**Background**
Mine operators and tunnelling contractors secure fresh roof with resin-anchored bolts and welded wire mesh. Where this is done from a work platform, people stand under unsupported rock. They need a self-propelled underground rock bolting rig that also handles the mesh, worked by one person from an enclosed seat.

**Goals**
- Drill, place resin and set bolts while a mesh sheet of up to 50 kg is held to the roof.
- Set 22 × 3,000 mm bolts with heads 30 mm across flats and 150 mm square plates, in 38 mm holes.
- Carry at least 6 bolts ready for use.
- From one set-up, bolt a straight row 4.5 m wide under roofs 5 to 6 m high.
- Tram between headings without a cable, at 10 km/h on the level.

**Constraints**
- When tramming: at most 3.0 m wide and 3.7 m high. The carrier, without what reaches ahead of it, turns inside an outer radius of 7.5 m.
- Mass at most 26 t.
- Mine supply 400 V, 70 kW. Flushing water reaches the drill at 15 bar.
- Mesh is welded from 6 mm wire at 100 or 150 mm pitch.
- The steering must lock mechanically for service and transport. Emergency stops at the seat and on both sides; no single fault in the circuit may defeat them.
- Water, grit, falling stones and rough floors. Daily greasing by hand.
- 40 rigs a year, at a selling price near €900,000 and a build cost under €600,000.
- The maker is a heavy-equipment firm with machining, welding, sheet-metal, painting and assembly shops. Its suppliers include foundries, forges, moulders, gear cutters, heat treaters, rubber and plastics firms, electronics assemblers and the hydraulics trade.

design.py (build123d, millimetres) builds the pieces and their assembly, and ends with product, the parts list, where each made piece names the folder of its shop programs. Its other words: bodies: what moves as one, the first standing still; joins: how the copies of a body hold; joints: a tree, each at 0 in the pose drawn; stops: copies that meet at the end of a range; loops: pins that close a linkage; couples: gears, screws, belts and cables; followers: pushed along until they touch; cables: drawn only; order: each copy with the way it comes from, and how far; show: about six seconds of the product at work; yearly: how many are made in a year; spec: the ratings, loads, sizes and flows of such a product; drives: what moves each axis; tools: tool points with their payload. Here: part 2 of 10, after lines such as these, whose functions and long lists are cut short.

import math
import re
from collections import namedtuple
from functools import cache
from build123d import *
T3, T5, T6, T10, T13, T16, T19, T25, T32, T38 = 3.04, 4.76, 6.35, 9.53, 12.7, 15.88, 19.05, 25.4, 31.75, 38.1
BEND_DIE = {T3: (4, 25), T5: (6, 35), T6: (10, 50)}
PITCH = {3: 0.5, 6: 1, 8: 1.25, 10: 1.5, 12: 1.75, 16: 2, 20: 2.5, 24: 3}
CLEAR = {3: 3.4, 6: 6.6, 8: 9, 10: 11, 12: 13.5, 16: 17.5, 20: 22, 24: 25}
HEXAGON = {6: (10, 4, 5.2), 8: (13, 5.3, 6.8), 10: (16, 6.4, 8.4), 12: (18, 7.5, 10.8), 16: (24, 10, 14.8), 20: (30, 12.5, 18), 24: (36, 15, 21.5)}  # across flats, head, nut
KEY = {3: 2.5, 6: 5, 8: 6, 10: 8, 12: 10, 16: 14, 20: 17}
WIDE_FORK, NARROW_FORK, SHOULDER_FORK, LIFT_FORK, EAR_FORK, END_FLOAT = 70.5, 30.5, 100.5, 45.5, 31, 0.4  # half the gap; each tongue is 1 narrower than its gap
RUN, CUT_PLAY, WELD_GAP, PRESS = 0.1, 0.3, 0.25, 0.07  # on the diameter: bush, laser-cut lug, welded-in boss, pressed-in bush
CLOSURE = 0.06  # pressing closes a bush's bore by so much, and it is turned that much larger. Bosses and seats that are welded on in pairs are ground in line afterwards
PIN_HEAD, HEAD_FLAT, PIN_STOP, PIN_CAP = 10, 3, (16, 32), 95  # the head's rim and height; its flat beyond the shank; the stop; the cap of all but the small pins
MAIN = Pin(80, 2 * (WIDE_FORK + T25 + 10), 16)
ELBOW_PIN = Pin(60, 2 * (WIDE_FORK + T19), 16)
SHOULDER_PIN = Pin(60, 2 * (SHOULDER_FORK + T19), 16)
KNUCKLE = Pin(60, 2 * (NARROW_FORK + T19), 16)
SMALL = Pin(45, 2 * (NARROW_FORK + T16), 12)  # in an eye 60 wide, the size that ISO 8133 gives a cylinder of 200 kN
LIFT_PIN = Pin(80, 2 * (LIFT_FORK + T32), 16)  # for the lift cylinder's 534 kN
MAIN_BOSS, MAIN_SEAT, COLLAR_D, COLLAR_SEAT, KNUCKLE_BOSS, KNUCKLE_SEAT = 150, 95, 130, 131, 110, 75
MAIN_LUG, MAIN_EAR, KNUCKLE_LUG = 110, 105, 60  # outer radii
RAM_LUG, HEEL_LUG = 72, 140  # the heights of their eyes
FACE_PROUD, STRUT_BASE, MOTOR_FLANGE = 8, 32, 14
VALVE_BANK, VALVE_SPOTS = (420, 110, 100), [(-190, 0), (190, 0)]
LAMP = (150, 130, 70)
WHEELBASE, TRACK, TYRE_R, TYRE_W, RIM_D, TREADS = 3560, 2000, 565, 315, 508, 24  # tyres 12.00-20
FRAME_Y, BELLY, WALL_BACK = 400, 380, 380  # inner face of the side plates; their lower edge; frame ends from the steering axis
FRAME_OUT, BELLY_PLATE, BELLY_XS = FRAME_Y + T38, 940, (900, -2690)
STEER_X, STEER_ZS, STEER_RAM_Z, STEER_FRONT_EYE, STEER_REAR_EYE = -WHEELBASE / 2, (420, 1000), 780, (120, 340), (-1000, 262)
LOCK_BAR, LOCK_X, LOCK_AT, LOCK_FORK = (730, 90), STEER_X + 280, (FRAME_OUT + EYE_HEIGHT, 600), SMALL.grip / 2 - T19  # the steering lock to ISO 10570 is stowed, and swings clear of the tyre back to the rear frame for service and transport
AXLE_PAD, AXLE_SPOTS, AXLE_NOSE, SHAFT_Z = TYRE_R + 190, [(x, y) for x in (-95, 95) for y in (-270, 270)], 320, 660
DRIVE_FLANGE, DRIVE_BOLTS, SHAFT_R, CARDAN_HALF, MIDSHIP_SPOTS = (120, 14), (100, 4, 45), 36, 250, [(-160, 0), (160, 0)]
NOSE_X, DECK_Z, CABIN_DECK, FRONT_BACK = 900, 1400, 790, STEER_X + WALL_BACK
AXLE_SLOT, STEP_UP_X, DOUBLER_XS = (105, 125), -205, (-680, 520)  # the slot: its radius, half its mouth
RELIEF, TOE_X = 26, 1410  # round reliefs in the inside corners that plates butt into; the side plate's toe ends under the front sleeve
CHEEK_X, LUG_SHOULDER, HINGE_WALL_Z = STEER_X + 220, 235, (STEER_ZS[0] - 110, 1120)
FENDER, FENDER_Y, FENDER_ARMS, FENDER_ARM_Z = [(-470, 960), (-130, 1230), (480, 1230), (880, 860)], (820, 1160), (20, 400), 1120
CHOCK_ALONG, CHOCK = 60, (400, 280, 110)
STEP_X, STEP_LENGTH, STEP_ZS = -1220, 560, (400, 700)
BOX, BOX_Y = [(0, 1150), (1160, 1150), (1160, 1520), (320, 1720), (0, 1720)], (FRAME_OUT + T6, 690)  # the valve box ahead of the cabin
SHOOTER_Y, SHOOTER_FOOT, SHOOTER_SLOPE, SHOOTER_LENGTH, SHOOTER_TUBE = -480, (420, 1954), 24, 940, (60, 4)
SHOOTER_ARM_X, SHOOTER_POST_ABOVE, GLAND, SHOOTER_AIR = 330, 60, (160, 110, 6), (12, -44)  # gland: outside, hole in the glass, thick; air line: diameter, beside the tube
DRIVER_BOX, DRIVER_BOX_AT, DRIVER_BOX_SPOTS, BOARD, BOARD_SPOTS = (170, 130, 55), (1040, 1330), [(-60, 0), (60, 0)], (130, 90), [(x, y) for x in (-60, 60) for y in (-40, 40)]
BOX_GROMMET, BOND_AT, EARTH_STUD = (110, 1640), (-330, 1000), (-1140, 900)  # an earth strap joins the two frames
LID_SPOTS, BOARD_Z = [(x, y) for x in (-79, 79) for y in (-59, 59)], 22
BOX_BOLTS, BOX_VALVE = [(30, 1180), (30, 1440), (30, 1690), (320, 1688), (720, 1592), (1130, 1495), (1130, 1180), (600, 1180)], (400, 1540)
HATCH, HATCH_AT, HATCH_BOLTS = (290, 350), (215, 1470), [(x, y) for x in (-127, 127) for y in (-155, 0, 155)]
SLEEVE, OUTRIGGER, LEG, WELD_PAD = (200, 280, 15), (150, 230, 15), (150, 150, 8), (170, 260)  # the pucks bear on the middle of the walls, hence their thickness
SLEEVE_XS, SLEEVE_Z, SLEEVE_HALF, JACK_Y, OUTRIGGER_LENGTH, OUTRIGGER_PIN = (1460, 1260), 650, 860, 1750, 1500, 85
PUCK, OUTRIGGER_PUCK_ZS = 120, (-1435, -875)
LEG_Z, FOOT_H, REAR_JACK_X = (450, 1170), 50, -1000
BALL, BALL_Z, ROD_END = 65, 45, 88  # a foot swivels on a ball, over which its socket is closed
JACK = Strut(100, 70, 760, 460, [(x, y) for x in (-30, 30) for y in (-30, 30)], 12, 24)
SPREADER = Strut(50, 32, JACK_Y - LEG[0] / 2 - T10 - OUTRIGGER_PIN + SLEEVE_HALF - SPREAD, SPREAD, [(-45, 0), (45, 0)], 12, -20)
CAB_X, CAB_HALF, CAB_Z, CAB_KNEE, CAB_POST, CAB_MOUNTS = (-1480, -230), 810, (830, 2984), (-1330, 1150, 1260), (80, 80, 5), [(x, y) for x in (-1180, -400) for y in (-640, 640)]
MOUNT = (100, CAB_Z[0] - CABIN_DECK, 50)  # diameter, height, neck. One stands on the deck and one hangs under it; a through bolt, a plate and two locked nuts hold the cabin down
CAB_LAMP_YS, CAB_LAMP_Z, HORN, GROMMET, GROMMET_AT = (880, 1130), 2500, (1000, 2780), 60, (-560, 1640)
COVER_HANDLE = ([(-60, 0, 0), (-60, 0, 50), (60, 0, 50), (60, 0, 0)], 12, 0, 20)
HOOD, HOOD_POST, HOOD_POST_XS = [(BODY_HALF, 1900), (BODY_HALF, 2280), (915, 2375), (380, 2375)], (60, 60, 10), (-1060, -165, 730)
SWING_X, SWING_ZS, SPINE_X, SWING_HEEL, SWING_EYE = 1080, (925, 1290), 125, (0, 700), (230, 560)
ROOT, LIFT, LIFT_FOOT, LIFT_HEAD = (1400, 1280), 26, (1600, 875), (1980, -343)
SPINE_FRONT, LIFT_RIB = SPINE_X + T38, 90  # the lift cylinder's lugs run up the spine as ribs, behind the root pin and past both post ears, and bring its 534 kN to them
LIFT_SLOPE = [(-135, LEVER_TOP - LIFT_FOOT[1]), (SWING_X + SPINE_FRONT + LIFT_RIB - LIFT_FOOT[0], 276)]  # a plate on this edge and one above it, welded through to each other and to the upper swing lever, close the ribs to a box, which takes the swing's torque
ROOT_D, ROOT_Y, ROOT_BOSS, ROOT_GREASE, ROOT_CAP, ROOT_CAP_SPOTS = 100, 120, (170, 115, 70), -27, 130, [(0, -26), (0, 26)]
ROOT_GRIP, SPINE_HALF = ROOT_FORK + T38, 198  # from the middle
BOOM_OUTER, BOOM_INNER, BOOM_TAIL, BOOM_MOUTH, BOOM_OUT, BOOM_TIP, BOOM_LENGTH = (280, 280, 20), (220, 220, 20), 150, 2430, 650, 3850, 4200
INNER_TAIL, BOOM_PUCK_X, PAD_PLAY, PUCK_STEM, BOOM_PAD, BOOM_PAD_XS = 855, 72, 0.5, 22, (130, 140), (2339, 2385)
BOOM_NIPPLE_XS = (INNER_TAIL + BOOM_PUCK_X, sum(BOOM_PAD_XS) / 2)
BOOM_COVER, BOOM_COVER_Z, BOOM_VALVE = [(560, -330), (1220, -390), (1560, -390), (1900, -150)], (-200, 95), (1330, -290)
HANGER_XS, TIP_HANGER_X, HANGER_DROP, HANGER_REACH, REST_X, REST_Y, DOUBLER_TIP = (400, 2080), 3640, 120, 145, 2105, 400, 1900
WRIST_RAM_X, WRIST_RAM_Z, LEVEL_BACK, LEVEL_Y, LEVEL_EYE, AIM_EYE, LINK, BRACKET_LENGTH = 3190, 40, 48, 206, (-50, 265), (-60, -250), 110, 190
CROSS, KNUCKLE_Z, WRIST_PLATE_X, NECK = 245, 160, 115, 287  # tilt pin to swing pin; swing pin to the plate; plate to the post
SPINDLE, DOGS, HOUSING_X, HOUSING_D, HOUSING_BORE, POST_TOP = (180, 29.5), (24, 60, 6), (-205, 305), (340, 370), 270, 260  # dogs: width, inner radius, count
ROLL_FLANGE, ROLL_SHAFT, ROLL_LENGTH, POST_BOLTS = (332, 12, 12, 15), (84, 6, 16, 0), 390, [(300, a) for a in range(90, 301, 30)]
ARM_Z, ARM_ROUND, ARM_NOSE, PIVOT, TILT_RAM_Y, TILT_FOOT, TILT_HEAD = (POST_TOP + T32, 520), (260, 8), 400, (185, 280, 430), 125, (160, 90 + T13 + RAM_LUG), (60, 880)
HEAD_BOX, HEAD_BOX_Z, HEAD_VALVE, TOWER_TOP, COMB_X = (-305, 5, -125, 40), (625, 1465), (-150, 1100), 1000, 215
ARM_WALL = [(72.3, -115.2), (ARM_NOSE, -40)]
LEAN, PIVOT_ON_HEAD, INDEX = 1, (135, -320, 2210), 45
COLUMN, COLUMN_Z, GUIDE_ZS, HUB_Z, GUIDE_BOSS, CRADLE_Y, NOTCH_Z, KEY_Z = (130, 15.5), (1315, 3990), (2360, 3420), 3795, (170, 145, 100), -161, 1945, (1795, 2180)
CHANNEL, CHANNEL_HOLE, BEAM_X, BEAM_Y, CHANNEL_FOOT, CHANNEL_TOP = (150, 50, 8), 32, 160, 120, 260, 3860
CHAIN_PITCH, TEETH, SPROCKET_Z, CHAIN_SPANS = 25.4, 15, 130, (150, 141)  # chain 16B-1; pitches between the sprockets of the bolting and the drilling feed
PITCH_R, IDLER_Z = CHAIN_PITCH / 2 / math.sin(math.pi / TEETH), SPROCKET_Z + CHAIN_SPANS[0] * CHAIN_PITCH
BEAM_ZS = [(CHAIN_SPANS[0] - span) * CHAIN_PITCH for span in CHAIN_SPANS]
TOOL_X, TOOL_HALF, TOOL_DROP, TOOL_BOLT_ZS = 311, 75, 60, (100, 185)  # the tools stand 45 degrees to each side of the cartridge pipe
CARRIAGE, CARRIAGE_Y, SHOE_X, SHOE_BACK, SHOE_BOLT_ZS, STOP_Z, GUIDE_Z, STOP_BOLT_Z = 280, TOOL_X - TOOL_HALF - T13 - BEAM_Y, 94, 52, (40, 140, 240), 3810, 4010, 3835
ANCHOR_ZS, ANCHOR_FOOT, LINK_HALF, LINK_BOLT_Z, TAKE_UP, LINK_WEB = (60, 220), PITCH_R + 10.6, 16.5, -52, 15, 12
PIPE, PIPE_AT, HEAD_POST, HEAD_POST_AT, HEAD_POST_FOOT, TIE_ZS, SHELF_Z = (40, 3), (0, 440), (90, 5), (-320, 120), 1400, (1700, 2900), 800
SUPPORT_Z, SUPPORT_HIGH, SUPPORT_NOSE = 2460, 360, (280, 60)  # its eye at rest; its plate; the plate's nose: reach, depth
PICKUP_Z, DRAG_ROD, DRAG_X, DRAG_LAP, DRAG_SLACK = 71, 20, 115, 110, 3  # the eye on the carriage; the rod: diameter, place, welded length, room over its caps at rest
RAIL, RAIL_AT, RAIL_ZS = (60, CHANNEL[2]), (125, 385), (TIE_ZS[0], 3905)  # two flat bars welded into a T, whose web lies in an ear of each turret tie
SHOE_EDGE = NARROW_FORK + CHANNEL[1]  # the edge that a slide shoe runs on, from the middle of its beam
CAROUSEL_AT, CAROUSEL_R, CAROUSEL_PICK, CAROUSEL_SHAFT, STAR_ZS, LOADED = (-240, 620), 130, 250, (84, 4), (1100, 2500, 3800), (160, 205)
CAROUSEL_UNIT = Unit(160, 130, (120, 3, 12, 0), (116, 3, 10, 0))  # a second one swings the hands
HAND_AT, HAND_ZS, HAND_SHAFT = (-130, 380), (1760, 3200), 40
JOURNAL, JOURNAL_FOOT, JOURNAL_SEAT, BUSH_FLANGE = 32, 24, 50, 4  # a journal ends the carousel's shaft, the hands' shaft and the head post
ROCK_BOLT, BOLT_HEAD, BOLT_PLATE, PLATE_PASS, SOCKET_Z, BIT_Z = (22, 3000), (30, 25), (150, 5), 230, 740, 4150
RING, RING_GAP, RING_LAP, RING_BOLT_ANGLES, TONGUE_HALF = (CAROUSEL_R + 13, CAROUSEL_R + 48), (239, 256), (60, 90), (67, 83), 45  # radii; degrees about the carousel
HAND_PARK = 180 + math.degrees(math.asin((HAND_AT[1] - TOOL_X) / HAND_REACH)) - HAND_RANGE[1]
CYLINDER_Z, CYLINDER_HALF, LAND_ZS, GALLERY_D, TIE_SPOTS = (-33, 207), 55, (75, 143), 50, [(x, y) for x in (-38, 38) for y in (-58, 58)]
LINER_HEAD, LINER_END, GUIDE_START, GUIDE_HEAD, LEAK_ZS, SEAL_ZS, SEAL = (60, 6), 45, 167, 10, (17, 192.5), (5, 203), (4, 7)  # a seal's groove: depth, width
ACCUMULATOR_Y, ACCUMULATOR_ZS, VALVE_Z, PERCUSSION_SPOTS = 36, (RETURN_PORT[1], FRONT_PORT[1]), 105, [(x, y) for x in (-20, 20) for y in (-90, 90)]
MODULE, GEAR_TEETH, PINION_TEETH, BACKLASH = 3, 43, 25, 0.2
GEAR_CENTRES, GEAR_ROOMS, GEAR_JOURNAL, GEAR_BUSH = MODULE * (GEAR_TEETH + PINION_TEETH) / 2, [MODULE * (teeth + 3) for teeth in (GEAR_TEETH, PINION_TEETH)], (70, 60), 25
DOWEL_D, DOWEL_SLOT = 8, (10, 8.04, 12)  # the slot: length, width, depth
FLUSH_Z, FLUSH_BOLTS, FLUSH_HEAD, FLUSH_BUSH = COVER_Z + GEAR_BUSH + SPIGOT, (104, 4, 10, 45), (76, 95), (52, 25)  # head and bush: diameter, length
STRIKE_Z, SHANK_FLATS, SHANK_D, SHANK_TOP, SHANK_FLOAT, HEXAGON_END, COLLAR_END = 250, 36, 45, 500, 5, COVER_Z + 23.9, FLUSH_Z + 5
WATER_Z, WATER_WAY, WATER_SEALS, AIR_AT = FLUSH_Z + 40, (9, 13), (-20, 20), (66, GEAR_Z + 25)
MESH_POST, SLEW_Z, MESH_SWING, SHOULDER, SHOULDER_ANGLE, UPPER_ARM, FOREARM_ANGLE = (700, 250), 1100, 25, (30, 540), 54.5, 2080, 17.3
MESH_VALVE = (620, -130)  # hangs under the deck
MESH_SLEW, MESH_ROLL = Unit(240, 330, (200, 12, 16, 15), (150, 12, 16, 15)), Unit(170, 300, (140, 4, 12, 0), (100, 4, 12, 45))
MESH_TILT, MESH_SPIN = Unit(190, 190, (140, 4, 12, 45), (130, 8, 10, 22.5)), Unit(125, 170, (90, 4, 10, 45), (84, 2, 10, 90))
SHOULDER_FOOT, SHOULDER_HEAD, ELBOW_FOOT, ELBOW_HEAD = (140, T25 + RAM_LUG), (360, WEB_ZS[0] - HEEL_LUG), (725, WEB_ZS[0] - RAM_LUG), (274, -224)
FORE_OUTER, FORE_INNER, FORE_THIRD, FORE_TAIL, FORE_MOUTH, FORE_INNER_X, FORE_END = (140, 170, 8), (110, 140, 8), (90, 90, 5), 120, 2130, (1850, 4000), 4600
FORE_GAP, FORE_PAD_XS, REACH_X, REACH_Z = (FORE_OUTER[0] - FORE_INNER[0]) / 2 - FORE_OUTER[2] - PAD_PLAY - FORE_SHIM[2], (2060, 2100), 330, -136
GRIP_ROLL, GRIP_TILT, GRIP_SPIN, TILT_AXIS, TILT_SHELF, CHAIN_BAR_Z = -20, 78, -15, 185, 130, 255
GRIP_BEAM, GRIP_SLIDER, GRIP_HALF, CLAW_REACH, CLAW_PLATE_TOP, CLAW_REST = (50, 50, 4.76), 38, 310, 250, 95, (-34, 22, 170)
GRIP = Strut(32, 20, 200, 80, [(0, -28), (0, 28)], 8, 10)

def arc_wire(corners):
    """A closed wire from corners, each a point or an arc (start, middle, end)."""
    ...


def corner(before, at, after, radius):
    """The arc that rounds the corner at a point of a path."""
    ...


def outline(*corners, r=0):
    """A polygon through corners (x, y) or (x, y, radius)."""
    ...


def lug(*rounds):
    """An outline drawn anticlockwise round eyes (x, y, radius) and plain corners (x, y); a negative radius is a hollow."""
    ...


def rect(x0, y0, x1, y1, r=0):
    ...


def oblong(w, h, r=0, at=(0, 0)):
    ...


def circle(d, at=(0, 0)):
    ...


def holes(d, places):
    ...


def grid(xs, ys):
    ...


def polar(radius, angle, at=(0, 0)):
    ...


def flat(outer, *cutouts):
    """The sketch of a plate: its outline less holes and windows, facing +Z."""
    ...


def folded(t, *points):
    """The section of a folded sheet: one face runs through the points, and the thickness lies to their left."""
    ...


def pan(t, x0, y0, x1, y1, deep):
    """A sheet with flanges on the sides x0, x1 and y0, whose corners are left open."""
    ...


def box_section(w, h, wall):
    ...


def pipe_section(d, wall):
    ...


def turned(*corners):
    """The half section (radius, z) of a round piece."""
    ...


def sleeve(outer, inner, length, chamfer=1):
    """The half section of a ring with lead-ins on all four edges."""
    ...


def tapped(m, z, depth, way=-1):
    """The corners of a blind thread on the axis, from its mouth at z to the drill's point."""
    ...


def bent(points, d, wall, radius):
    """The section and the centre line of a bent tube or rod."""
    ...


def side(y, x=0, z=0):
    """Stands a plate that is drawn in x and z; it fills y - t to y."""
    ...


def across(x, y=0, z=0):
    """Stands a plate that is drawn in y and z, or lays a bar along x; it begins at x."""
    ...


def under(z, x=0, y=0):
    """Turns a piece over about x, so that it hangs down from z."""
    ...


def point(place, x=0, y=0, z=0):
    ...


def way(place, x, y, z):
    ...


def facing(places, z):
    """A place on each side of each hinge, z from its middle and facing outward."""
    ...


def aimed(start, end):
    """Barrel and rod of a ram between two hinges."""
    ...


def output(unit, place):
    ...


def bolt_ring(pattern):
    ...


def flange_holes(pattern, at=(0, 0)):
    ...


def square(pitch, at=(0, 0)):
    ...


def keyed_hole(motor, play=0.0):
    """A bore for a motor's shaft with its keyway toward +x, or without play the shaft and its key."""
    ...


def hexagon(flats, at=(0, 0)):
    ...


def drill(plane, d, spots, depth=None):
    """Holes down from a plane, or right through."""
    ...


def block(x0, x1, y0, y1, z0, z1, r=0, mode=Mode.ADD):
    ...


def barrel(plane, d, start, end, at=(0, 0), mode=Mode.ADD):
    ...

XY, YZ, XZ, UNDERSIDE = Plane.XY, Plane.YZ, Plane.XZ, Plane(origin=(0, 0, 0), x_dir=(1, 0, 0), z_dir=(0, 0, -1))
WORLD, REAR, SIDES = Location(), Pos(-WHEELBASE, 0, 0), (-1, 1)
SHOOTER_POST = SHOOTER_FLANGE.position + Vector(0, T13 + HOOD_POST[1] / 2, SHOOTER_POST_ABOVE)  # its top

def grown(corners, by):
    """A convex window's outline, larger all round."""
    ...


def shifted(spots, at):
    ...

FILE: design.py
SWING_RAM_HEEL, SWING_RAM_EYE = Pos(*SWING_HEEL, SWING_ZS[0]), Pos(SWING_X + SWING_EYE[0], SWING_EYE[1], SWING_ZS[0])
BOOM = Pos(ROOT[0], 0, ROOT[1]) * Rot(0, -LIFT, 0)
ROOT_PIN, LIFT_PINS = side(0, *ROOT), [BOOM * side(0, *LIFT_HEAD), side(0, *LIFT_FOOT)]
RIB_UP = way(LIFT_PINS[1], *(Vector(LIFT_SLOPE[1]) - LIFT_SLOPE[0]))
RIB_TIE = Location(Plane(origin=point(LIFT_PINS[1], *LIFT_SLOPE[0]), x_dir=(0, 1, 0), z_dir=Vector(0, 1, 0).cross(RIB_UP))) * Pos(-BRACKET_LENGTH / 2, BOOM_INNER[1] / 2, 0)
RIB_TOP_TIE = across(SWING_X + SPINE_FRONT + LIFT_RIB, 0, LIFT_FOOT[1] + LIFT_SLOPE[1][1] - T13 * RIB_UP.X / RIB_UP.Z - WELD_GAP + FORE_OUTER[1] / 2)
ROOT_BOSSES, ROOT_CAPS = facing([BOOM * side(0)], ROOT_Y), facing([ROOT_PIN], ROOT_GRIP + END_FLOAT / 2)
CROSS_AT = Pos(point(BOOM, BOOM_LENGTH))
WRIST = CROSS_AT * Pos(CROSS, 0, 0)
WRIST_PINS = [WRIST * under(-KNUCKLE_Z), WRIST * Pos(0, 0, KNUCKLE_Z)]
LEVEL_PINS = [BOOM * Pos(WRIST_RAM_X - LEVEL_BACK + HEEL_LUG, LEVEL_Y, WRIST_RAM_Z) * Rot(-90, 0, 0), CROSS_AT * Pos(LEVEL_EYE[0], LEVEL_Y, LEVEL_EYE[1]) * Rot(-90, 0, 0)]
LINK_PINS = [BOOM * Pos(WRIST_RAM_X, AIM_EYE[1], WRIST_RAM_Z), WRIST * Pos(*AIM_EYE, 0) * Rot(0, 0, 180)]
AIM_PINS = [LINK_PINS[0] * side(0, LINK), LINK_PINS[1] * Pos(LINK, 0, 0) * Rot(-90, 0, 0)]
CLEVIS_PINS = [p * Rot(0, 0, turn) for p, turn in zip(aimed(*AIM_PINS), (0, 180))]
WRIST_FACE = WRIST * across(WRIST_PLATE_X + T25)
ROLL = WRIST * Pos(WRIST_PLATE_X + T25 + NECK, 0, 0)
ROLL_FACE = ROLL * across(HOUSING_X[1])
PIVOT_PIN = ROLL * Pos(*PIVOT) * Rot(-90, 0, 0)
HEAD_VALVE_AT = ROLL * side(HEAD_BOX[3] - T6, *HEAD_VALVE) * Rot(0, 0, 90)
BOOM_VALVE_AT = BOOM * side(-BOOM_OUTER[0] / 2 - T10, *BOOM_VALVE)
SENSOR_ON_WALL = Location(Plane(origin=ARM_WALL[0], x_dir=Vector(ARM_WALL[1]) - ARM_WALL[0], z_dir=(Vector(ARM_WALL[1]) - ARM_WALL[0]).cross(Vector(0, 0, 1)))) * Pos(100, 140, 0)
SENSOR = ROLL * Pos(0, 0, ARM_Z[0]) * SENSOR_ON_WALL
LUG_HANGER_Y = -LIFT_PIN.grip / 2 - HANGER_REACH  # the second hanger lies against a lift head lug
HANGERS = [BOOM * across(x, y, -deep - HANGER_DROP) for x, y, deep in
           ((HANGER_XS[0], -BOOM_OUTER[0] / 2 - 60, BOOM_OUTER[1] / 2), (HANGER_XS[1], LUG_HANGER_Y, BOOM_OUTER[1] / 2 + T10), (TIP_HANGER_X, -BOOM_INNER[0] / 2 - 60, BOOM_INNER[1] / 2))]
POST_SPOTS = [polar(d / 2, a) for d, a in POST_BOLTS]


def four_faces(link, x, wide, high):
    """Places on the top, right, bottom and left of a tube along x, with z outward."""
    return [link * Rot(90 * k, 0, 0) * Pos(x, 0, (wide if k % 2 else high) / 2) for k in range(4)]


def outrigger_pucks(end):
    """Top, side, bottom and side of each ring."""
    return [face for z in OUTRIGGER_PUCK_ZS for face in four_faces(end * Location(Plane(origin=(0, 0, 0), x_dir=(0, 0, 1), z_dir=(0, 1, 0))), z, *OUTRIGGER[:2])]


def raised(places, *heights):
    return [place * Pos(0, 0, z) for z in heights for place in places]


def blind_taps(plane, m, spots, depth):
    drill(plane, m, spots, depth)
    drill(plane, round(m - PITCH[m] + 0.01, 1), spots, depth + 3 * PITCH[m])


def saddle(r, start, end, *corners, at=(0, 0)):
    """A plate's outline that lies against a round piece of radius r between two angles."""
    return arc_wire([[Vector(polar(r, a, at)) for a in (start, (start + end) / 2, end)], *[c if isinstance(c, list) else [Vector(c)] for c in corners]])


def dog_sketches(play=0.0):
    wide, inner, count = DOGS
    return [Rot(0, 0, 360 * (k + 0.5) / count) * flat(rect(inner - play, -(wide + play) / 2, SPINDLE[0] / 2 - 2, (wide + play) / 2, 3)) for k in range(count)]


def puck_section(d, thick, stem):
    r = PUCK_STEM / 2 + 0.04
    return turned((0, -stem), (r - 0.5, -stem), (r, 1 - stem), (r, 0), (d / 2, 0), (d / 2, thick - 2), (d / 2 - 2, thick), (0, thick))


TILT = ROLL * Pos(*PIVOT) * Rot(0, -LEAN, 0)
HEAD = TILT * Pos(*PIVOT_ON_HEAD).inverse()
TILT_PINS = [TILT * Pos(TILT_HEAD[0], TILT_RAM_Y - PIVOT[1], TILT_HEAD[1]) * Rot(-90, 0, 0), ROLL * Pos(PIVOT[0] + TILT_FOOT[0], TILT_RAM_Y, PIVOT[2] + TILT_FOOT[1]) * Rot(-90, 0, 0)]
TILT_HEAD_PIN = TILT_PINS[0] * Rot(180, 0, 0)  # it goes in from the side that the gussets leave free
TURRET = HEAD * Rot(0, 0, INDEX)
GUIDES = [HEAD * Pos(0, 0, z + GUIDE_BOSS[2] / 2) * Rot(0, 0, turn) for z, turn in zip((*GUIDE_ZS, HUB_Z), (-135, -135, INDEX + 180))]  # their middles; the last is the turret's hub
BEAMS = [TURRET * Pos(s * BEAM_X, BEAM_Y, z) for s, z in zip(SIDES, BEAM_ZS)]  # bolting feed, drilling feed
OUTWARD = [beam * Rot(0, 0, turn) for beam, turn in zip(BEAMS, (180, 0))]  # x points away from the column
SPROCKETS = [p * across(0, 0, SPROCKET_Z) for p in OUTWARD]
IDLERS = [p * Rot(0, 0, 180) * across(0, 0, IDLER_Z - z) for p, z in zip(OUTWARD, BEAM_ZS)]
FEED_MOTORS = [p * Pos(0, 0, NARROW_FORK + T13) for p in SPROCKETS]
CARRIAGES = [beam * Pos(0, 0, CHANNEL_FOOT) for beam in BEAMS]
CHAIN_LINKS = [[c * Pos(0, 0, ANCHOR_ZS[0]) * Rot(0, 180, 0), c * Pos(0, 0, ANCHOR_ZS[1])] for c in CARRIAGES]
CARRIAGE_PLATES = [CARRIAGES[0] * Rot(0, 0, 180) * side(-CARRIAGE_Y), CARRIAGES[1] * side(CARRIAGE_Y + T13)]
DRIVER_AT, DRILL = (c * Pos(s * (TOOL_X - BEAM_X), TOOL_X - BEAM_Y, -TOOL_DROP) for s, c in zip(SIDES, CARRIAGES))
PISTON_SEALS = [DRILL * Pos(0, 0, SEAL_ZS[0]), DRILL * under(SEAL_ZS[1])]  # the lips face the oil
FLUSH_SEALS = [DRILL * Pos(0, 0, WATER_Z + WATER_SEALS[0]), DRILL * under(WATER_Z + WATER_SEALS[1])]
DRILL_PORTS = [DRILL * Pos(x, y, z) * Rot(-90, 0, 0) for x, y, z in ((AIR_AT[0], TOOL_HALF, AIR_AT[1]), (0, FLUSH_HEAD[0] / 2, WATER_Z))]  # tapped for the fittings of the hoses: oily air, water
DRILL_MOTOR_AT, PERCUSSION_VALVE = DRILL * under(CYLINDER_Z[1], GEAR_CENTRES), DRILL * Pos(0, TOOL_HALF, VALVE_Z) * Rot(-90, 0, 0)

CAROUSEL_BASE, HAND_BASE = TURRET * Pos(*CAROUSEL_AT, SHELF_Z) * Rot(0, 0, 90), TURRET * Pos(*HAND_AT, SHELF_Z)
CAROUSEL, HANDS = output(CAROUSEL_UNIT, CAROUSEL_BASE), output(CAROUSEL_UNIT, HAND_BASE)
STARS = TURRET * Pos(*CAROUSEL_AT, 0) * Rot(0, 0, CAROUSEL_PICK)
TIES, RING_SPOTS = [TURRET * Pos(0, 0, z) for z in (*TIE_ZS, CHANNEL_TOP - 25)], [polar(sum(RING) / 2, a, CAROUSEL_AT) for a in RING_BOLT_ANGLES]
HAND_TOPS = [TURRET * Pos(*HAND_AT, z + T13) * Rot(0, 0, HAND_PARK) for z in HAND_ZS]
TURNTABLE_Z = SHELF_Z + CAROUSEL_UNIT.length + FACE_PROUD
# The plates lie square to the carousel's radius, which keeps them off the next bolts; in a full carousel they overlap like tiles, on four levels
SPARES = [TURRET * Pos(*polar(CAROUSEL_R, a, CAROUSEL_AT), TURNTABLE_Z + T10 + k % 4 * (BOLT_PLATE[1] + 1)) * Rot(0, 0, a) for k, a in enumerate(LOADED)]
FLANGE_X = BEAM_X - NARROW_FORK - CHANNEL_HOLE  # the holes in the inner channels
STOP_SPOTS = grid([s * x for s in SIDES for x in (FLANGE_X, 2 * BEAM_X - FLANGE_X)], [STOP_BOLT_Z])
# With the stinger's pad on the rock, the drill makes a hole 3,020 deep for the 2,970 of bolt past its plate, and the socket can rise 40 past the pad
FEED_TRAVEL = [STOP_Z - CHANNEL_FOOT - CARRIAGE - z for z in BEAM_ZS]
STEEL_LENGTH = round(BIT_Z - BEAM_ZS[1] - CHANNEL_FOOT + TOOL_DROP - SHANK_TOP, -1)
RAIL_FACE, RAIL_BACK = RAIL_AT[1] - RAIL[1] / 2, RAIL_AT[1] + RAIL[1] / 2 + RAIL[0]
RAILS = [TURRET * Pos(*RAIL_AT, RAIL_ZS[0]), TURRET * Pos(RAIL_AT[0], RAIL_BACK - RAIL[0] / 2, RAIL_ZS[0]) * Rot(0, 0, 90)]
SUPPORT_Y, SUPPORT_FOOT, SUPPORT_BOLT_X = RAIL_FACE - CARRIAGE_Y + CHANNEL[0] / 2, SUPPORT_Z - SUPPORT_HIGH, RAIL[0] / 2 + SHOE_X - SHOE_EDGE
SUPPORT, SUPPORT_SPOTS = TURRET * side(SUPPORT_Y, RAIL_AT[0], SUPPORT_FOOT), grid((-SUPPORT_BOLT_X, SUPPORT_BOLT_X), SHOE_BOLT_ZS)
SUPPORT_SHOES = [SUPPORT * Rot(90, 0, 0) * end * Pos(RAIL[0] / 2 - SHOE_EDGE, -CARRIAGE_Y, 0) for end in (Pos(0, 0, -CARRIAGE), Rot(0, 180, 0))]
SUPPORT_TRAVEL, PICKUP = GUIDE_Z - SUPPORT_Z - T19 - BUSH_FLANGE, BEAM_ZS[1] + CHANNEL_FOOT + PICKUP_Z
DRAG_AT = (DRAG_X, SUPPORT_Y - T19 - DRAG_ROD / 2)
DRAG_END = TURRET * Pos(*DRAG_AT, PICKUP - DRAG_SLACK)


def channels(k):
    """The inner and the outer channel of a feed, back to back round the chain."""
    return [OUTWARD[k] * Pos(s * NARROW_FORK, 0, -BEAM_ZS[k]) * Rot(0, 0, -90 * s) for s in SIDES]


def shoes(k):
    return [CARRIAGES[k], CARRIAGES[k] * Pos(0, 0, CARRIAGE) * Rot(0, 180, 0)]


def gear_outline(teeth):
    """Involute teeth of 20 degrees, the first on +x."""
    r, pressure = MODULE * teeth / 2, math.radians(20)
    base, root, tip = r * math.cos(pressure), r - 1.25 * MODULE, r + MODULE
    involute = lambda a: math.tan(a) - a
    half = lambda x: math.degrees((math.pi * MODULE / 2 - BACKLASH) / (2 * r) + involute(pressure) - involute(math.acos(min(base / x, 1))))
    radii = (max(base, root), (max(base, root) + tip) / 2, tip)
    corners = []
    for k in range(teeth):
        rise, fall = ([Vector(polar(x, 360 * k / teeth + s * half(x))) for x in radii[::-s]] for s in SIDES)
        feet = [[Vector(polar(root, 360 * k / teeth + s * half(base)))] for s in SIDES]
        corners += [feet[0], rise, fall, feet[1]] if base > root else [rise, fall]
    return arc_wire(corners)


SLEW = Pos(*MESH_POST, SLEW_Z)
MESH = output(MESH_SLEW, SLEW) * Rot(0, 0, MESH_SWING)
UPPER = MESH * Pos(SHOULDER[0], 0, SHOULDER[1]) * Rot(0, -SHOULDER_ANGLE, 0)
FORE = UPPER * Pos(UPPER_ARM, 0, 0) * Rot(0, SHOULDER_ANGLE - FOREARM_ANGLE, 0)
BOOM_PUCKS, BOOM_PADS = (four_faces(BOOM, x, *BOOM_INNER[:2]) for x in BOOM_NIPPLE_XS)
FORE_PUCKS, FORE_PADS = (four_faces(FORE, x, *FORE_INNER[:2]) for x in (FORE_INNER_X[0] + 45, sum(FORE_PAD_XS) / 2))
SHOULDER_PINS, ELBOW_PINS = [MESH * side(0, *SHOULDER_FOOT), UPPER * side(0, *SHOULDER_HEAD)], [UPPER * side(0, *ELBOW_FOOT), FORE * side(0, *ELBOW_HEAD)]
SHOULDER_BOSSES = [p * Rot(0, 0, 90) for p in facing([UPPER * side(0)], SHOULDER_FORK - NARROW_FORK)]
ELBOW_BOSSES = [p * Rot(0, 0, 90) for p in facing([FORE * side(0)], WIDE_FORK - NARROW_FORK)]
ROLL_BASE = FORE * across(FORE_END)
GRIP_WRIST = FORE * Pos(FORE_END + MESH_ROLL.length + FACE_PROUD, 0, 0) * Rot(GRIP_ROLL, 0, 0)
TILT_BASE = GRIP_WRIST * side(MESH_TILT.length / 2, TILT_AXIS) * Rot(0, 0, -90)
GRIP_HAND = GRIP_WRIST * Pos(TILT_AXIS, 0, 0) * Rot(0, -GRIP_TILT, 0)
TILT_FACE = GRIP_HAND * side(-MESH_TILT.length / 2 - FACE_PROUD)
SPIN_BASE = GRIP_HAND * across(TILT_SHELF + T13)
GRIPPER = output(MESH_SPIN, SPIN_BASE) * Rot(0, 0, GRIP_SPIN - 90)
GRIP_BAR = GRIPPER * Pos(0, 0, T10 + GRIP_BEAM[1] / 2)
GRIP_BASE = GRIP_BAR * Rot(0, 0, 180) * across(GRIP_HALF - GRIP.closed - GRIP.stroke, 0, 62) * Rot(0, 0, 90)
CLAW_SIDES = [GRIP_BAR * Rot(0, 0, turn) * Pos(0, 0, CLAW_PLATE_TOP) for turn in (0, 180)]  # fixed, sliding


# ---------------------------------------------------------------- standard parts and hinge parts


@cache
def make_bolt(m, length):
    with BuildPart() as part:
        extrude(flat(hexagon(HEXAGON[m][0])), HEXAGON[m][1])
        extrude(flat(circle(m)), -length)
    return part.part


@cache
def make_cap_screw(m, length):
    with BuildPart() as part:
        extrude(flat(circle(max(1.5 * m, {3: 5.5, 6: 10, 8: 13, 10: 16}.get(m, 0)))), m)
        extrude(flat(circle(m)), -length)
        extrude(XY.offset(m) * flat(hexagon(KEY[m])), -0.55 * m, mode=Mode.SUBTRACT)
    return part.part


@cache
def make_nut(m):
    with BuildPart() as part:
        extrude(flat(hexagon(HEXAGON[m][0]), circle(m)), HEXAGON[m][2])
    return part.part


@cache
def make_dowel():
    with BuildPart() as part:
        extrude(flat(circle(DOWEL_D)), 20)
    return part.part


def pin_section(pin):
    r, top, tail = pin.d / 2, pin.grip / 2, -pin.grip / 2 - END_FLOAT
    head, crown = r + PIN_HEAD, top + PIN_HEAD
    return turned((0, crown), (head - 1, crown), (head, crown - 1), (head, top), (r, top), (r, tail + 3), (r - 1.5, tail), *tapped(pin.bolt, tail, 2 * pin.bolt + 2, 1))


def headed_pin(pin, greased=False, outlet=6):
    r, crown = pin.d / 2, pin.grip / 2 + PIN_HEAD
    with BuildPart() as part:
        revolve(pin_section(pin), Axis.Z)
        block(r + HEAD_FLAT, r + PIN_HEAD, -pin.d, pin.d, crown - PIN_HEAD, crown, mode=Mode.SUBTRACT)
        if greased:
            drill(XY.offset(crown), 6, [(0, 0)], 10)
            drill(XY.offset(crown), 5, [(0, 0)], crown - outlet + 3)
            drill(XZ, 4, [(0, outlet)])
    return part.part


def grease_way(d, at=(0, 0)):
    """A tapped hole for a nipple on the +y side of a boss of diameter d."""
    drill(XZ.offset(-d / 2), 6, [at], -10)
    drill(XZ.offset(-d / 2), 5, [at], -d / 2)


@cache
def make_main_pin():
    return headed_pin(MAIN)


@cache
def make_elbow_pin():
    return headed_pin(ELBOW_PIN)


@cache
def make_shoulder_pin():
    return headed_pin(SHOULDER_PIN)


@cache
def make_knuckle_pin():
    return headed_pin(KNUCKLE, greased=True)


@cache
def make_small_pin():
    return headed_pin(SMALL, greased=True)


@cache
def make_lift_pin():
    return headed_pin(LIFT_PIN, greased=True, outlet=24)


@cache
def make_pin_cap():
    with BuildPart() as part:
        extrude(flat(circle(PIN_CAP), circle(CLEAR[MAIN.bolt])), T10)
    return part.part


@cache
def make_small_cap():
    with BuildPart() as part:
        extrude(flat(circle(SMALL.d + 20), circle(CLEAR[SMALL.bolt])), T10)
    return part.part


@cache
def make_pin_stop():
    with BuildPart() as part:
        extrude(flat(rect(0, -PIN_STOP[1] / 2, PIN_STOP[0], PIN_STOP[1] / 2, 2)), T10)
    return part.part


def collar_section(pin, d, flange):
    bore, top = pin / 2 + RUN, T25 + 10
    return turned((bore + 1, 0), (d / 2 - 1, 0), (d / 2, 1), (d / 2, T25), (flange / 2, T25), (flange / 2, top - 2), (flange / 2 - 2, top), (bore + 1, top), (bore, top - 1), (bore, 1))


@cache
def make_main_collar():
    with BuildPart() as part:
        revolve(collar_section(MAIN.d, COLLAR_D, 170), Axis.Z)
    return part.part


@cache
def make_main_boss():
    with BuildPart() as part:
        revolve(Pos(0, 0, 0.5 - WIDE_FORK) * sleeve(MAIN_BOSS, MAIN_SEAT, 2 * WIDE_FORK - 1), Axis.Z)
        grease_way(MAIN_BOSS)
    return part.part


@cache
def make_main_bush():
    with BuildPart() as part:
        revolve(sleeve(MAIN_SEAT + PRESS, MAIN.d + RUN + CLOSURE, 60), Axis.Z)
    return part.part


@cache
def make_grease_nipple():
    with BuildPart() as part:
        revolve(turned((0, -6), (3, -6), (3, 0), (2.5, 0), (2.5, 6), (3.25, 7.5), (2, 10), (0, 10)), Axis.Z)
        extrude(flat(hexagon(7)), 3)
    return part.part


# ---------------------------------------------------------------- bought hydraulics, lamps


def ram_stations(ram):
    """Along a ram: the eye's radius, the floor of the bore, the piston's length and the barrel's end."""
    eye = 0.9 * ram.pin.d
    return eye, eye + ram.neck + 35, 0.4 * ram.bore, ram.closed - eye - ram.neck - 25


def ram_eye(ram, way, neck, clevis):
    eye, half = ram_stations(ram)[0], ram.pin.grip / 2 if clevis else ram.fork - 0.5
    extrude(flat(lug((0, 0, eye), (way * neck, -way * 0.7 * eye), (way * neck, way * 0.7 * eye))), half, both=True)
    if clevis:
        extrude(flat(oblong(3 * eye, 4 * eye)), ram.fork, both=True, mode=Mode.SUBTRACT)
        block(*sorted(way * (ram.pin.d / 2 + HEAD_FLAT + 0.5 + x) for x in (0, PIN_STOP[0])), -15, 15, half, half + T10)
    drill(XY, ram.pin.d + RUN, [(0, 0)])


def ram_barrel(ram, clevis=False, hand=1):
    """Tube, gland, counterbalance valve and the pipe to the rod side, which lie toward hand."""
    eye, floor, piston, end = ram_stations(ram)
    d = 1.16 * ram.bore
    with BuildPart() as part:
        ram_eye(ram, 1, floor - 8, clevis)
        barrel(YZ, d, floor - 12, end)
        barrel(YZ, d + 12, end - 45, end)
        block(floor + 60, floor + 150, *sorted((hand * d / 2.4, hand * (d / 2 + 30))), -24, 24, 4)
        barrel(YZ, 14, floor + 140, end - 20, (hand * (d / 2 + 10), 0))
        barrel(YZ, ram.bore, floor, floor + piston + ram.stroke, mode=Mode.SUBTRACT)
        barrel(YZ, ram.rod + RUN, floor, end, mode=Mode.SUBTRACT)
    return part.part


def ram_rod(ram, clevis=False):
    eye, floor, piston, _ = ram_stations(ram)
    with BuildPart() as part:
        ram_eye(ram, -1, eye + ram.neck + 23, clevis)
        barrel(YZ, ram.rod, floor - ram.closed, -eye - ram.neck - 18)
        barrel(YZ, ram.bore - RUN, floor - ram.closed, floor - ram.closed + piston)
    return part.part


def strut_barrel(strut):
    end, (wide, high) = strut.closed - (12 if strut.end > 0 else 45), (2 * max(abs(p[k]) for p in strut.spots) + 2 * strut.m for k in (0, 1))
    with BuildPart() as part:
        extrude(flat(oblong(wide, high, 6)), STRUT_BASE - 3)
        barrel(XY, 1.2 * strut.bore, 0, end)
        barrel(XY, strut.bore, STRUT_BASE, STRUT_BASE + 40 + strut.stroke, mode=Mode.SUBTRACT)
        barrel(XY, strut.rod + RUN, STRUT_BASE, end, mode=Mode.SUBTRACT)
        drill(UNDERSIDE, strut.m, strut.spots, STRUT_BASE - 3)
    return part.part


def strut_rod(strut):
    with BuildPart() as part:
        barrel(XY, strut.rod, STRUT_BASE - strut.closed, 0 if strut.end > 0 else 30)
        barrel(XY, strut.bore - RUN, STRUT_BASE - strut.closed, STRUT_BASE + 40 - strut.closed)
        if strut.end > 0:
            drill(XY, strut.end, [(0, 0)], 2 * strut.end)
        else:
            drill(YZ, 0.2 - strut.end, [(0, 0)])
    return part.part


def unit_case(unit):
    r, bore = unit.d / 2, unit.out[0] / 2 + 1.2 * unit.out[2]
    with BuildPart() as part:
        revolve(turned((0, 0), (r, 0), (r, 30), (r - 5, 34), (r - 5, unit.length - 34), (r, unit.length - 30), (r, unit.length), (bore + RUN, unit.length), (bore + RUN, 40), (0, 40)), Axis.Z)
        block(r - 8, r + 22, -0.18 * unit.d, 0.18 * unit.d, 0.3 * unit.length, 0.7 * unit.length, 4)
        drill(UNDERSIDE, unit.base[2], bolt_ring(unit.base), 2 * unit.base[2])
    return part.part


def unit_shaft(unit):
    with BuildPart() as part:
        barrel(XY, unit.out[0] + 2.4 * unit.out[2], 40.2 - unit.length - FACE_PROUD, 0)
        drill(XY, unit.out[2], bolt_ring(unit.out), 2 * unit.out[2])
    return part.part


def motor_case(motor):
    with BuildPart() as part:
        extrude(flat(oblong(motor.pitch + 2 * motor.m + 4, motor.pitch + 2 * motor.m + 4, 10), holes(CLEAR[motor.m], square(motor.pitch))), MOTOR_FLANGE)
        barrel(XY, motor.pilot - 0.05, -3, 0)
        barrel(XY, 0.8 * motor.d, 0, motor.length)
        barrel(XY, motor.d, 0.45 * motor.length, 0.8 * motor.length)
        block(-0.22 * motor.d, 0.22 * motor.d, -0.56 * motor.d, 0, 0.5 * motor.length, motor.length, 4)
        drill(UNDERSIDE.offset(3), motor.shaft + RUN, [(0, 0)], 63)
        barrel(XY, 45 + RUN, 24.9, 50.1, mode=Mode.SUBTRACT)
    return part.part


def motor_shaft(motor):
    with BuildPart() as part:
        barrel(XY, motor.shaft, -4, 59.8)
        barrel(XY, 45, 25, 50)
        extrude(XY.offset(-4) * flat(keyed_hole(motor)), 4 - motor.reach)
    return part.part


@cache
def make_valve_bank():
    with BuildPart() as part:
        long, wide, high = VALVE_BANK
        extrude(flat(oblong(long, wide, 4)), high * 0.7)
        for x in range(-160, 161, 32):
            block(x - 15, x + 15, -wide / 2, wide / 2, 0, high)
            barrel(XZ, 28, -wide / 2 - 55, wide / 2 + 55, (x, 40))
        drill(UNDERSIDE, 10, VALVE_SPOTS, 20)
    return part.part


@cache
def make_lamp():
    with BuildPart() as part:
        extrude(flat(oblong(*LAMP[:2], 22)), LAMP[2])
        extrude(XY.offset(LAMP[2]) * flat(oblong(LAMP[0] - 20, LAMP[1] - 20, 14)), -6, mode=Mode.SUBTRACT)
        drill(UNDERSIDE, 10, [(0, 0)], 24)
    return part.part


@cache
def make_lamp_lens():
    with BuildPart() as part:
        extrude(XY.offset(LAMP[2] - 6) * flat(oblong(LAMP[0] - 20, LAMP[1] - 20, 14)), 9)
    return part.part


@cache
def make_stop_button():
    with BuildPart() as part:
        extrude(flat(oblong(76, 76, 8)), 55)
        revolve(turned((0, 55), (14, 55), (14, 72), (24, 72), (24, 80), (16, 88), (0, 90)), Axis.Z)
        drill(UNDERSIDE, 8, [(-25, 0), (25, 0)], 18)
    return part.part


# ---------------------------------------------------------------- front frame


def round_the_axle(*corners):
    """A plate's outline from the foot of the axle's slot, forward and round to its other foot."""
    (r, mouth), at = AXLE_SLOT, [Vector(c[0], c[1]) for c in corners]
    at = [Vector(mouth, BELLY), *at, Vector(-mouth, BELLY)]
    rounds = [corner(*at[k:k + 3], c[2] if len(c) > 2 else 0) for k, c in enumerate(corners)]
    return arc_wire([[at[-1]], [Vector(polar(r, a, (0, TYRE_R))) for a in (180, 90, 0)], [at[0]], *rounds])


def make_front_side_plate():
    with BuildPart() as part:
        step, nose, sleeve, deck = FRONT_BACK + T38, NOSE_X + T38, SLEEVE_XS[1] - SLEEVE[0] / 2, CABIN_DECK - T32
        low, high, (foot, top) = SLEEVE_Z - SLEEVE[1] / 2, SLEEVE_Z + SLEEVE[1] / 2, HINGE_WALL_Z
        extrude(flat(round_the_axle((TOE_X, BELLY, 30), (TOE_X, low), (sleeve, low), (sleeve, high), (nose, high, 40), (nose, DECK_Z), (STEP_UP_X, DECK_Z), (STEP_UP_X, deck),
                                    (step, deck), (step, top), (CHEEK_X, top, 10), (CHEEK_X, foot, 10), (step, foot), (step, BELLY)), oblong(260, 160, 70, (660, 900))), T38)
        drill(XY, RELIEF, [(STEP_UP_X, deck), (step, deck), (step, BELLY)])
    return part.part


def make_nose_wall():
    with BuildPart() as part:
        extrude(flat(rect(-FRAME_Y, BELLY, FRAME_Y, DECK_Z), oblong(420, 180, 80, (0, 600))), T38)
    return part.part


def make_hinge_wall():
    with BuildPart() as part:
        extrude(flat(rect(-FRAME_Y, HINGE_WALL_Z[0], FRAME_Y, HINGE_WALL_Z[1]), oblong(260, 150, 60, (0, SHAFT_Z - 10)), holes(12, shifted(MIDSHIP_SPOTS, (0, SHAFT_Z))), circle(8, BOND_AT)), T38)
    return part.part


def make_bulkhead():
    with BuildPart() as part:
        extrude(flat(rect(-FRAME_Y, AXLE_PAD + T32, FRAME_Y, DECK_Z), oblong(500, 260, 100, (0, 1060))), T25)
    return part.part


def make_axle_plate():
    with BuildPart() as part:
        extrude(flat(rect(STEP_UP_X, T32 - FRAME_Y, 260, FRAME_Y - T32), holes(CLEAR[24], AXLE_SPOTS)), T32)
    return part.part


def make_cabin_deck():
    with BuildPart() as part:
        extrude(flat(rect(FRONT_BACK + T38, -CAB_HALF, STEP_UP_X, CAB_HALF, 30), holes(MOUNT[2], CAB_MOUNTS), oblong(300, 300, 60, (-800, 0))), T32)
    return part.part


def make_mesh_deck():
    with BuildPart() as part:
        extrude(flat(rect(STEP_UP_X, -FRAME_OUT, NOSE_X + T38, FRAME_OUT), oblong(330, 280, 130, (MESH_POST[0] - 15, MESH_POST[1])), oblong(440, 640, 40, (60, 0)), holes(32, shifted(VALVE_SPOTS, MESH_VALVE)),
                     oblong(HOOD_POST[0] + WELD_GAP, HOOD_POST[1] + WELD_GAP, 2 * HOOD_POST[2], tuple(SHOOTER_POST)[:2])), T25)
    return part.part


@cache
def make_belly_plate():
    # guards the drive line from the floor; the shaft goes in through the notch
    with BuildPart() as part:
        half = [(BELLY_PLATE / 2, FRAME_OUT), (-BELLY_PLATE / 2, FRAME_OUT), (-BELLY_PLATE / 2, 100), (-160, 100, 30)]
        extrude(flat(outline(*half, *[(c[0], -c[1], *c[2:]) for c in half[::-1]])), T38)
    return part.part


def make_nose_doubler():
    # one on each face of a side plate over the axle; its fish-mouthed ends let the load in gently
    with BuildPart() as part:
        top, wall, deck = SLEW_Z - T25, STEP_UP_X + T25, CABIN_DECK - T32
        extrude(flat(round_the_axle((DOUBLER_XS[1], BELLY), (DOUBLER_XS[1] - 150, (top + BELLY) / 2, 100), (DOUBLER_XS[1], top), (wall, top), (wall, AXLE_PAD + T32), (STEP_UP_X, AXLE_PAD + T32), (STEP_UP_X, deck),
                                    (DOUBLER_XS[0], deck), (DOUBLER_XS[0] + 150, (deck + BELLY) / 2, 60), (DOUBLER_XS[0], BELLY))), T32)
        drill(XY, RELIEF, [(STEP_UP_X, deck)])
    return part.part


def make_slew_shelf():
    with BuildPart() as part:
        extrude(flat(rect(MESH_POST[0] - 150, -FRAME_Y, NOSE_X, FRAME_Y), flange_holes(MESH_SLEW.base, MESH_POST), oblong(180, 300, 60, (MESH_POST[0] + 20, -180))), T25)
    return part.part


def make_steering_lug():
    with BuildPart() as part:
        extrude(flat(lug((0, 0, MAIN_LUG), (LUG_SHOULDER, -FRAME_Y), (WALL_BACK, -FRAME_Y), (WALL_BACK, FRAME_Y), (LUG_SHOULDER, FRAME_Y)), circle(COLLAR_SEAT)), T25)
    return part.part


def make_steering_yoke():
    with BuildPart() as part:
        x, y = STEER_FRONT_EYE
        extrude(flat(lug((x, -y, KNUCKLE_LUG), (WALL_BACK, -FRAME_Y), (WALL_BACK, FRAME_Y), (x, y, KNUCKLE_LUG), (WALL_BACK - 60, 150), (WALL_BACK - 60, -150)), holes(KNUCKLE.d + CUT_PLAY, [(x, -y), (x, y)])), T19)
    return part.part


@cache
def make_lock_bar():
    long, wide = LOCK_BAR
    with BuildPart() as part:
        extrude(flat(lug((0, 0, wide / 2), (long, 0, wide / 2)), holes(SMALL.d + 1, [(0, 0), (long, 0)])), T25)
    return part.part


def make_swing_lug():
    with BuildPart() as part:
        back = NOSE_X + T38 - SWING_X
        extrude(flat(lug((0, 0, MAIN_LUG), (back, 300), (back, -300)), circle(COLLAR_SEAT)), T25)
    return part.part


def make_swing_ram_lug():
    with BuildPart() as part:
        foot = FRAME_OUT + T32 - SWING_HEEL[1]
        extrude(flat(lug((0, 0, KNUCKLE_LUG), (-160, foot), (160, foot), (58, -125)), circle(KNUCKLE.d + CUT_PLAY)), T19)
    return part.part


def make_outrigger_sleeve():
    with BuildPart() as part:
        extrude(box_section(*SLEEVE), SLEEVE_HALF, both=True)
    return part.part


def make_sleeve_end():
    with BuildPart() as part:
        extrude(flat(oblong(SLEEVE[0], SLEEVE[1] + 100, 12), holes(CLEAR[SPREADER.m], SPREADER.spots), holes(30, [(0, 80)])), T19)
    return part.part


def make_sleeve_collar():
    with BuildPart() as part:
        extrude(flat(oblong(SLEEVE[0], SLEEVE[1] + 100, 12), oblong(*(size - 2 * SLEEVE[2] + 0.5 for size in SLEEVE[:2]), 10)), T19)
    return part.part


@cache
def make_lamp_guard():
    half = LAMP[0] / 2 + 18
    with BuildPart() as part:
        pan(T5, -half, -LAMP[1] / 2 - 18, half, 85, LAMP[2] + 20)
        drill(XY, CLEAR[10], [(0, 0)])
    return part.part


@cache
def make_fender_arm():
    with BuildPart() as part:
        extrude(box_section(60, 60, 5), FENDER_Y[0] - FRAME_OUT)
    return part.part

def make_fender():
    with BuildPart() as part:
        extrude(folded(T6, *FENDER), FENDER_Y[1] - FENDER_Y[0])
    return part.part


def make_fender_wall():
    with BuildPart() as part:
        extrude(flat(outline((-280, 1085), (600, 1085), (600, FENDER[2][1] - 111), (FENDER[2][0], FENDER[2][1], BEND_DIE[T6][0]), (FENDER[1][0], FENDER[1][1], BEND_DIE[T6][0]), (-280, FENDER[1][1] - 119.2))), T6)
    return part.part


def make_wheel_chock():
    with BuildPart() as part:
        long, wide, high = CHOCK
        extrude(XZ.offset(-wide / 2) * folded(T5, (0, 0), (0, high), (long, high), (long, 0)), wide)
        drill(XY, 14, grid((60, 110, 290, 340), (-100, -50, 0, 50, 100)))
    return part.part


def make_chock_strap():
    with BuildPart() as part:
        half, high = CHOCK[1] / 2 + 8, CHOCK[2] + T5
        extrude(YZ.offset(140) * folded(T5, (-half, 0), (-half, high), (half, high), (half, 0)), 120)
    return part.part


def make_step_side():
    with BuildPart() as part:
        extrude(flat(outline((CAB_HALF - 120, STEP_ZS[0] - 60), (1160, STEP_ZS[0] - 60), (1160, STEP_ZS[0]), (1090, STEP_ZS[1]), (1000, CABIN_DECK - T32), (CAB_HALF - 120, CABIN_DECK - T32), r=8)), T10)
    return part.part


def make_step_tread():
    with BuildPart() as part:
        extrude(folded(T5, (0, -55), (0, 0), (240, 0), (240, -55)), STEP_LENGTH)
        extrude([XZ * flat(oblong(24, 90, 11, (x, z))) for x in (60, 120, 180) for z in range(85, STEP_LENGTH, 130)], 20, both=True, mode=Mode.SUBTRACT)
    return part.part


def make_step_riser():
    with BuildPart() as part:
        extrude(flat(rect(0, 0, STEP_LENGTH, STEP_ZS[1] - STEP_ZS[0] - 70), [oblong(STEP_LENGTH - 140, 18, 8, (STEP_LENGTH / 2, z)) for z in range(45, 200, 45)]), T5)
    return part.part


def make_valve_box_back():
    with BuildPart() as part:
        extrude(flat(outline(*BOX, r=BEND_DIE[T5][0] + T5), holes(CLEAR[10], shifted(VALVE_SPOTS, BOX_VALVE)), circle(GROMMET, BOX_GROMMET), holes(CLEAR[8], shifted(DRIVER_BOX_SPOTS, DRIVER_BOX_AT))), T6)
    return part.part


def make_valve_box_shell():
    with BuildPart() as part:
        extrude(folded(T5, *BOX[1:], BOX[0]), BOX_Y[1] - BOX_Y[0])
    return part.part


def make_valve_box_rim():
    with BuildPart() as part:
        extrude(flat(outline(*BOX, r=BEND_DIE[T5][0] + T5), outline(*grown(BOX, -55), r=20), holes(8, BOX_BOLTS)), T10)
    return part.part


def make_valve_box_cover():
    with BuildPart() as part:
        extrude(flat(outline(*grown(BOX, -8), r=12), holes(CLEAR[8], BOX_BOLTS), oblong(HATCH[0] - 70, HATCH[1] - 70, 20, HATCH_AT), holes(CLEAR[12], shifted(HATCH_BOLTS, HATCH_AT))), T3)
    return part.part


@cache
def make_hatch():
    with BuildPart() as part:
        extrude(flat(oblong(*HATCH, 12), holes(CLEAR[12], HATCH_BOLTS)), T10)
    return part.part


def make_cover_handle():
    with BuildPart() as part:
        sweep(*bent(*COVER_HANDLE))
    return part.part


def make_driver_box():
    with BuildPart() as part:
        long, wide, high = DRIVER_BOX
        extrude(flat(oblong(long, wide, 8)), high)
        extrude(XY.offset(4) * flat(oblong(long - 8, wide - 8, 22)), high, mode=Mode.SUBTRACT)
        extrude([flat(c) for c in holes(7, BOARD_SPOTS)], BOARD_Z)
        extrude([flat(c) for c in holes(16, DRIVER_BOX_SPOTS)], 18)
        drill(UNDERSIDE, 8, DRIVER_BOX_SPOTS, 16)
        drill(XY.offset(BOARD_Z), 3, BOARD_SPOTS, 9)
        drill(XY.offset(high), 3, LID_SPOTS, 10)
        drill(XZ, 13, [(x, 38) for x in (-40, 0, 40)])
    return part.part


def make_driver_box_lid():
    with BuildPart() as part:
        extrude(flat(oblong(*DRIVER_BOX[:2], 8), holes(CLEAR[3], LID_SPOTS)), 4)
    return part.part


def make_driver_board():
    # switches the valve coils, and feeds them only while both channels of the stop circuit are closed and it has been reset
    with BuildPart() as part:
        extrude(flat(oblong(*BOARD), holes(3.2, BOARD_SPOTS)), 1.6)
    return part.part


def make_shooter_gland():
    # lets the cabin move on its mounts, 20 each way
    with BuildPart() as part:
        (d, _, thick), slope = GLAND, math.radians(SHOOTER_SLOPE)
        wide, high = SHOOTER_TUBE[0] + 0.4, SHOOTER_TUBE[0] / math.cos(slope) + thick * math.tan(slope) + 0.4
        extrude(flat(circle(d), oblong(wide, high, SHOOTER_TUBE[0] / 2), circle(SHOOTER_AIR[0] + 2, (SHOOTER_AIR[1], 0))), thick)
    return part.part


def make_shooter_tube():
    # resin cartridges go in at the top, inside the cabin; the cap is locked on, and its air valve blows them down the blue hose
    with BuildPart() as part:
        extrude(pipe_section(*SHOOTER_TUBE), SHOOTER_LENGTH)
    return part.part


def make_shooter_collar():
    with BuildPart() as part:
        revolve(turned((21, 0), (40, 0), (58, 30), (58, 118), (56, 120), (SHOOTER_TUBE[0] / 2 + 0.3, 120), (SHOOTER_TUBE[0] / 2 + 0.3, 80), (26.5, 80), (21, 50)), Axis.Z)
    return part.part


def make_shooter_cap():
    with BuildPart() as part:
        r = SHOOTER_TUBE[0] / 2
        revolve(turned((r, -40), (r + 9, -40), (r + 9, 14), (14, 20), (14, 45), (0, 45), (0, 0), (r, 0)), Axis.Z)
        for s in SIDES:
            block(s * (r + 13) - 6, s * (r + 13) + 6, -7, 7, -85, -10, 3)
    return part.part


# ---------------------------------------------------------------- jacks


@cache
def make_outrigger():
    with BuildPart() as part:
        extrude(box_section(*OUTRIGGER), -OUTRIGGER_LENGTH)
        drill(YZ, CLEAR[20], [(0, -OUTRIGGER_PIN)])
        drill(YZ, PUCK_STEM, grid([0], OUTRIGGER_PUCK_ZS))
        drill(XZ, PUCK_STEM, grid([0], OUTRIGGER_PUCK_ZS))
    return part.part


@cache
def make_weld_pad():
    with BuildPart() as part:
        extrude(flat(oblong(*WELD_PAD, 15)), T10)
    return part.part


@cache
def make_doubler():
    with BuildPart() as part:
        extrude(flat(oblong(120, 100, 10), circle(CLEAR[20])), T6)
    return part.part


@cache
def make_jack_leg():
    with BuildPart() as part:
        extrude(box_section(*LEG), LEG_Z[1] - LEG_Z[0])
    return part.part


@cache
def make_jack_cap():
    with BuildPart() as part:
        extrude(flat(oblong(LEG[0] + 30, LEG[1], 16), holes(CLEAR[JACK.m], JACK.spots), circle(36)), T25)
    return part.part


@cache
def make_jack_guide():
    with BuildPart() as part:
        extrude(flat(oblong(LEG[0] + 40, LEG[1], 30), circle(1.2 * JACK.bore + 2)), T38)
    return part.part


@cache
def make_jack_foot():
    with BuildPart() as part:
        revolve(turned((0, 0), (118, 0), (120, 2), (120, 14), (55, FOOT_H), (BALL / 2 + 5, FOOT_H), (BALL / 2 + 3, BALL_Z + 16), (0, BALL_Z + 16)), Axis.Z)
        with Locations((0, 0, BALL_Z)):
            Sphere((BALL + RUN) / 2, mode=Mode.SUBTRACT)
    return part.part


@cache
def make_ball_stud():
    with BuildPart() as part:
        with Locations((0, 0, BALL_Z)):
            Sphere(BALL / 2)
        barrel(XY, 42, BALL_Z, ROD_END)
        extrude(XY.offset(ROD_END) * flat(hexagon(46)), -10)
        barrel(XY, JACK.end, ROD_END, ROD_END + 35)
    return part.part
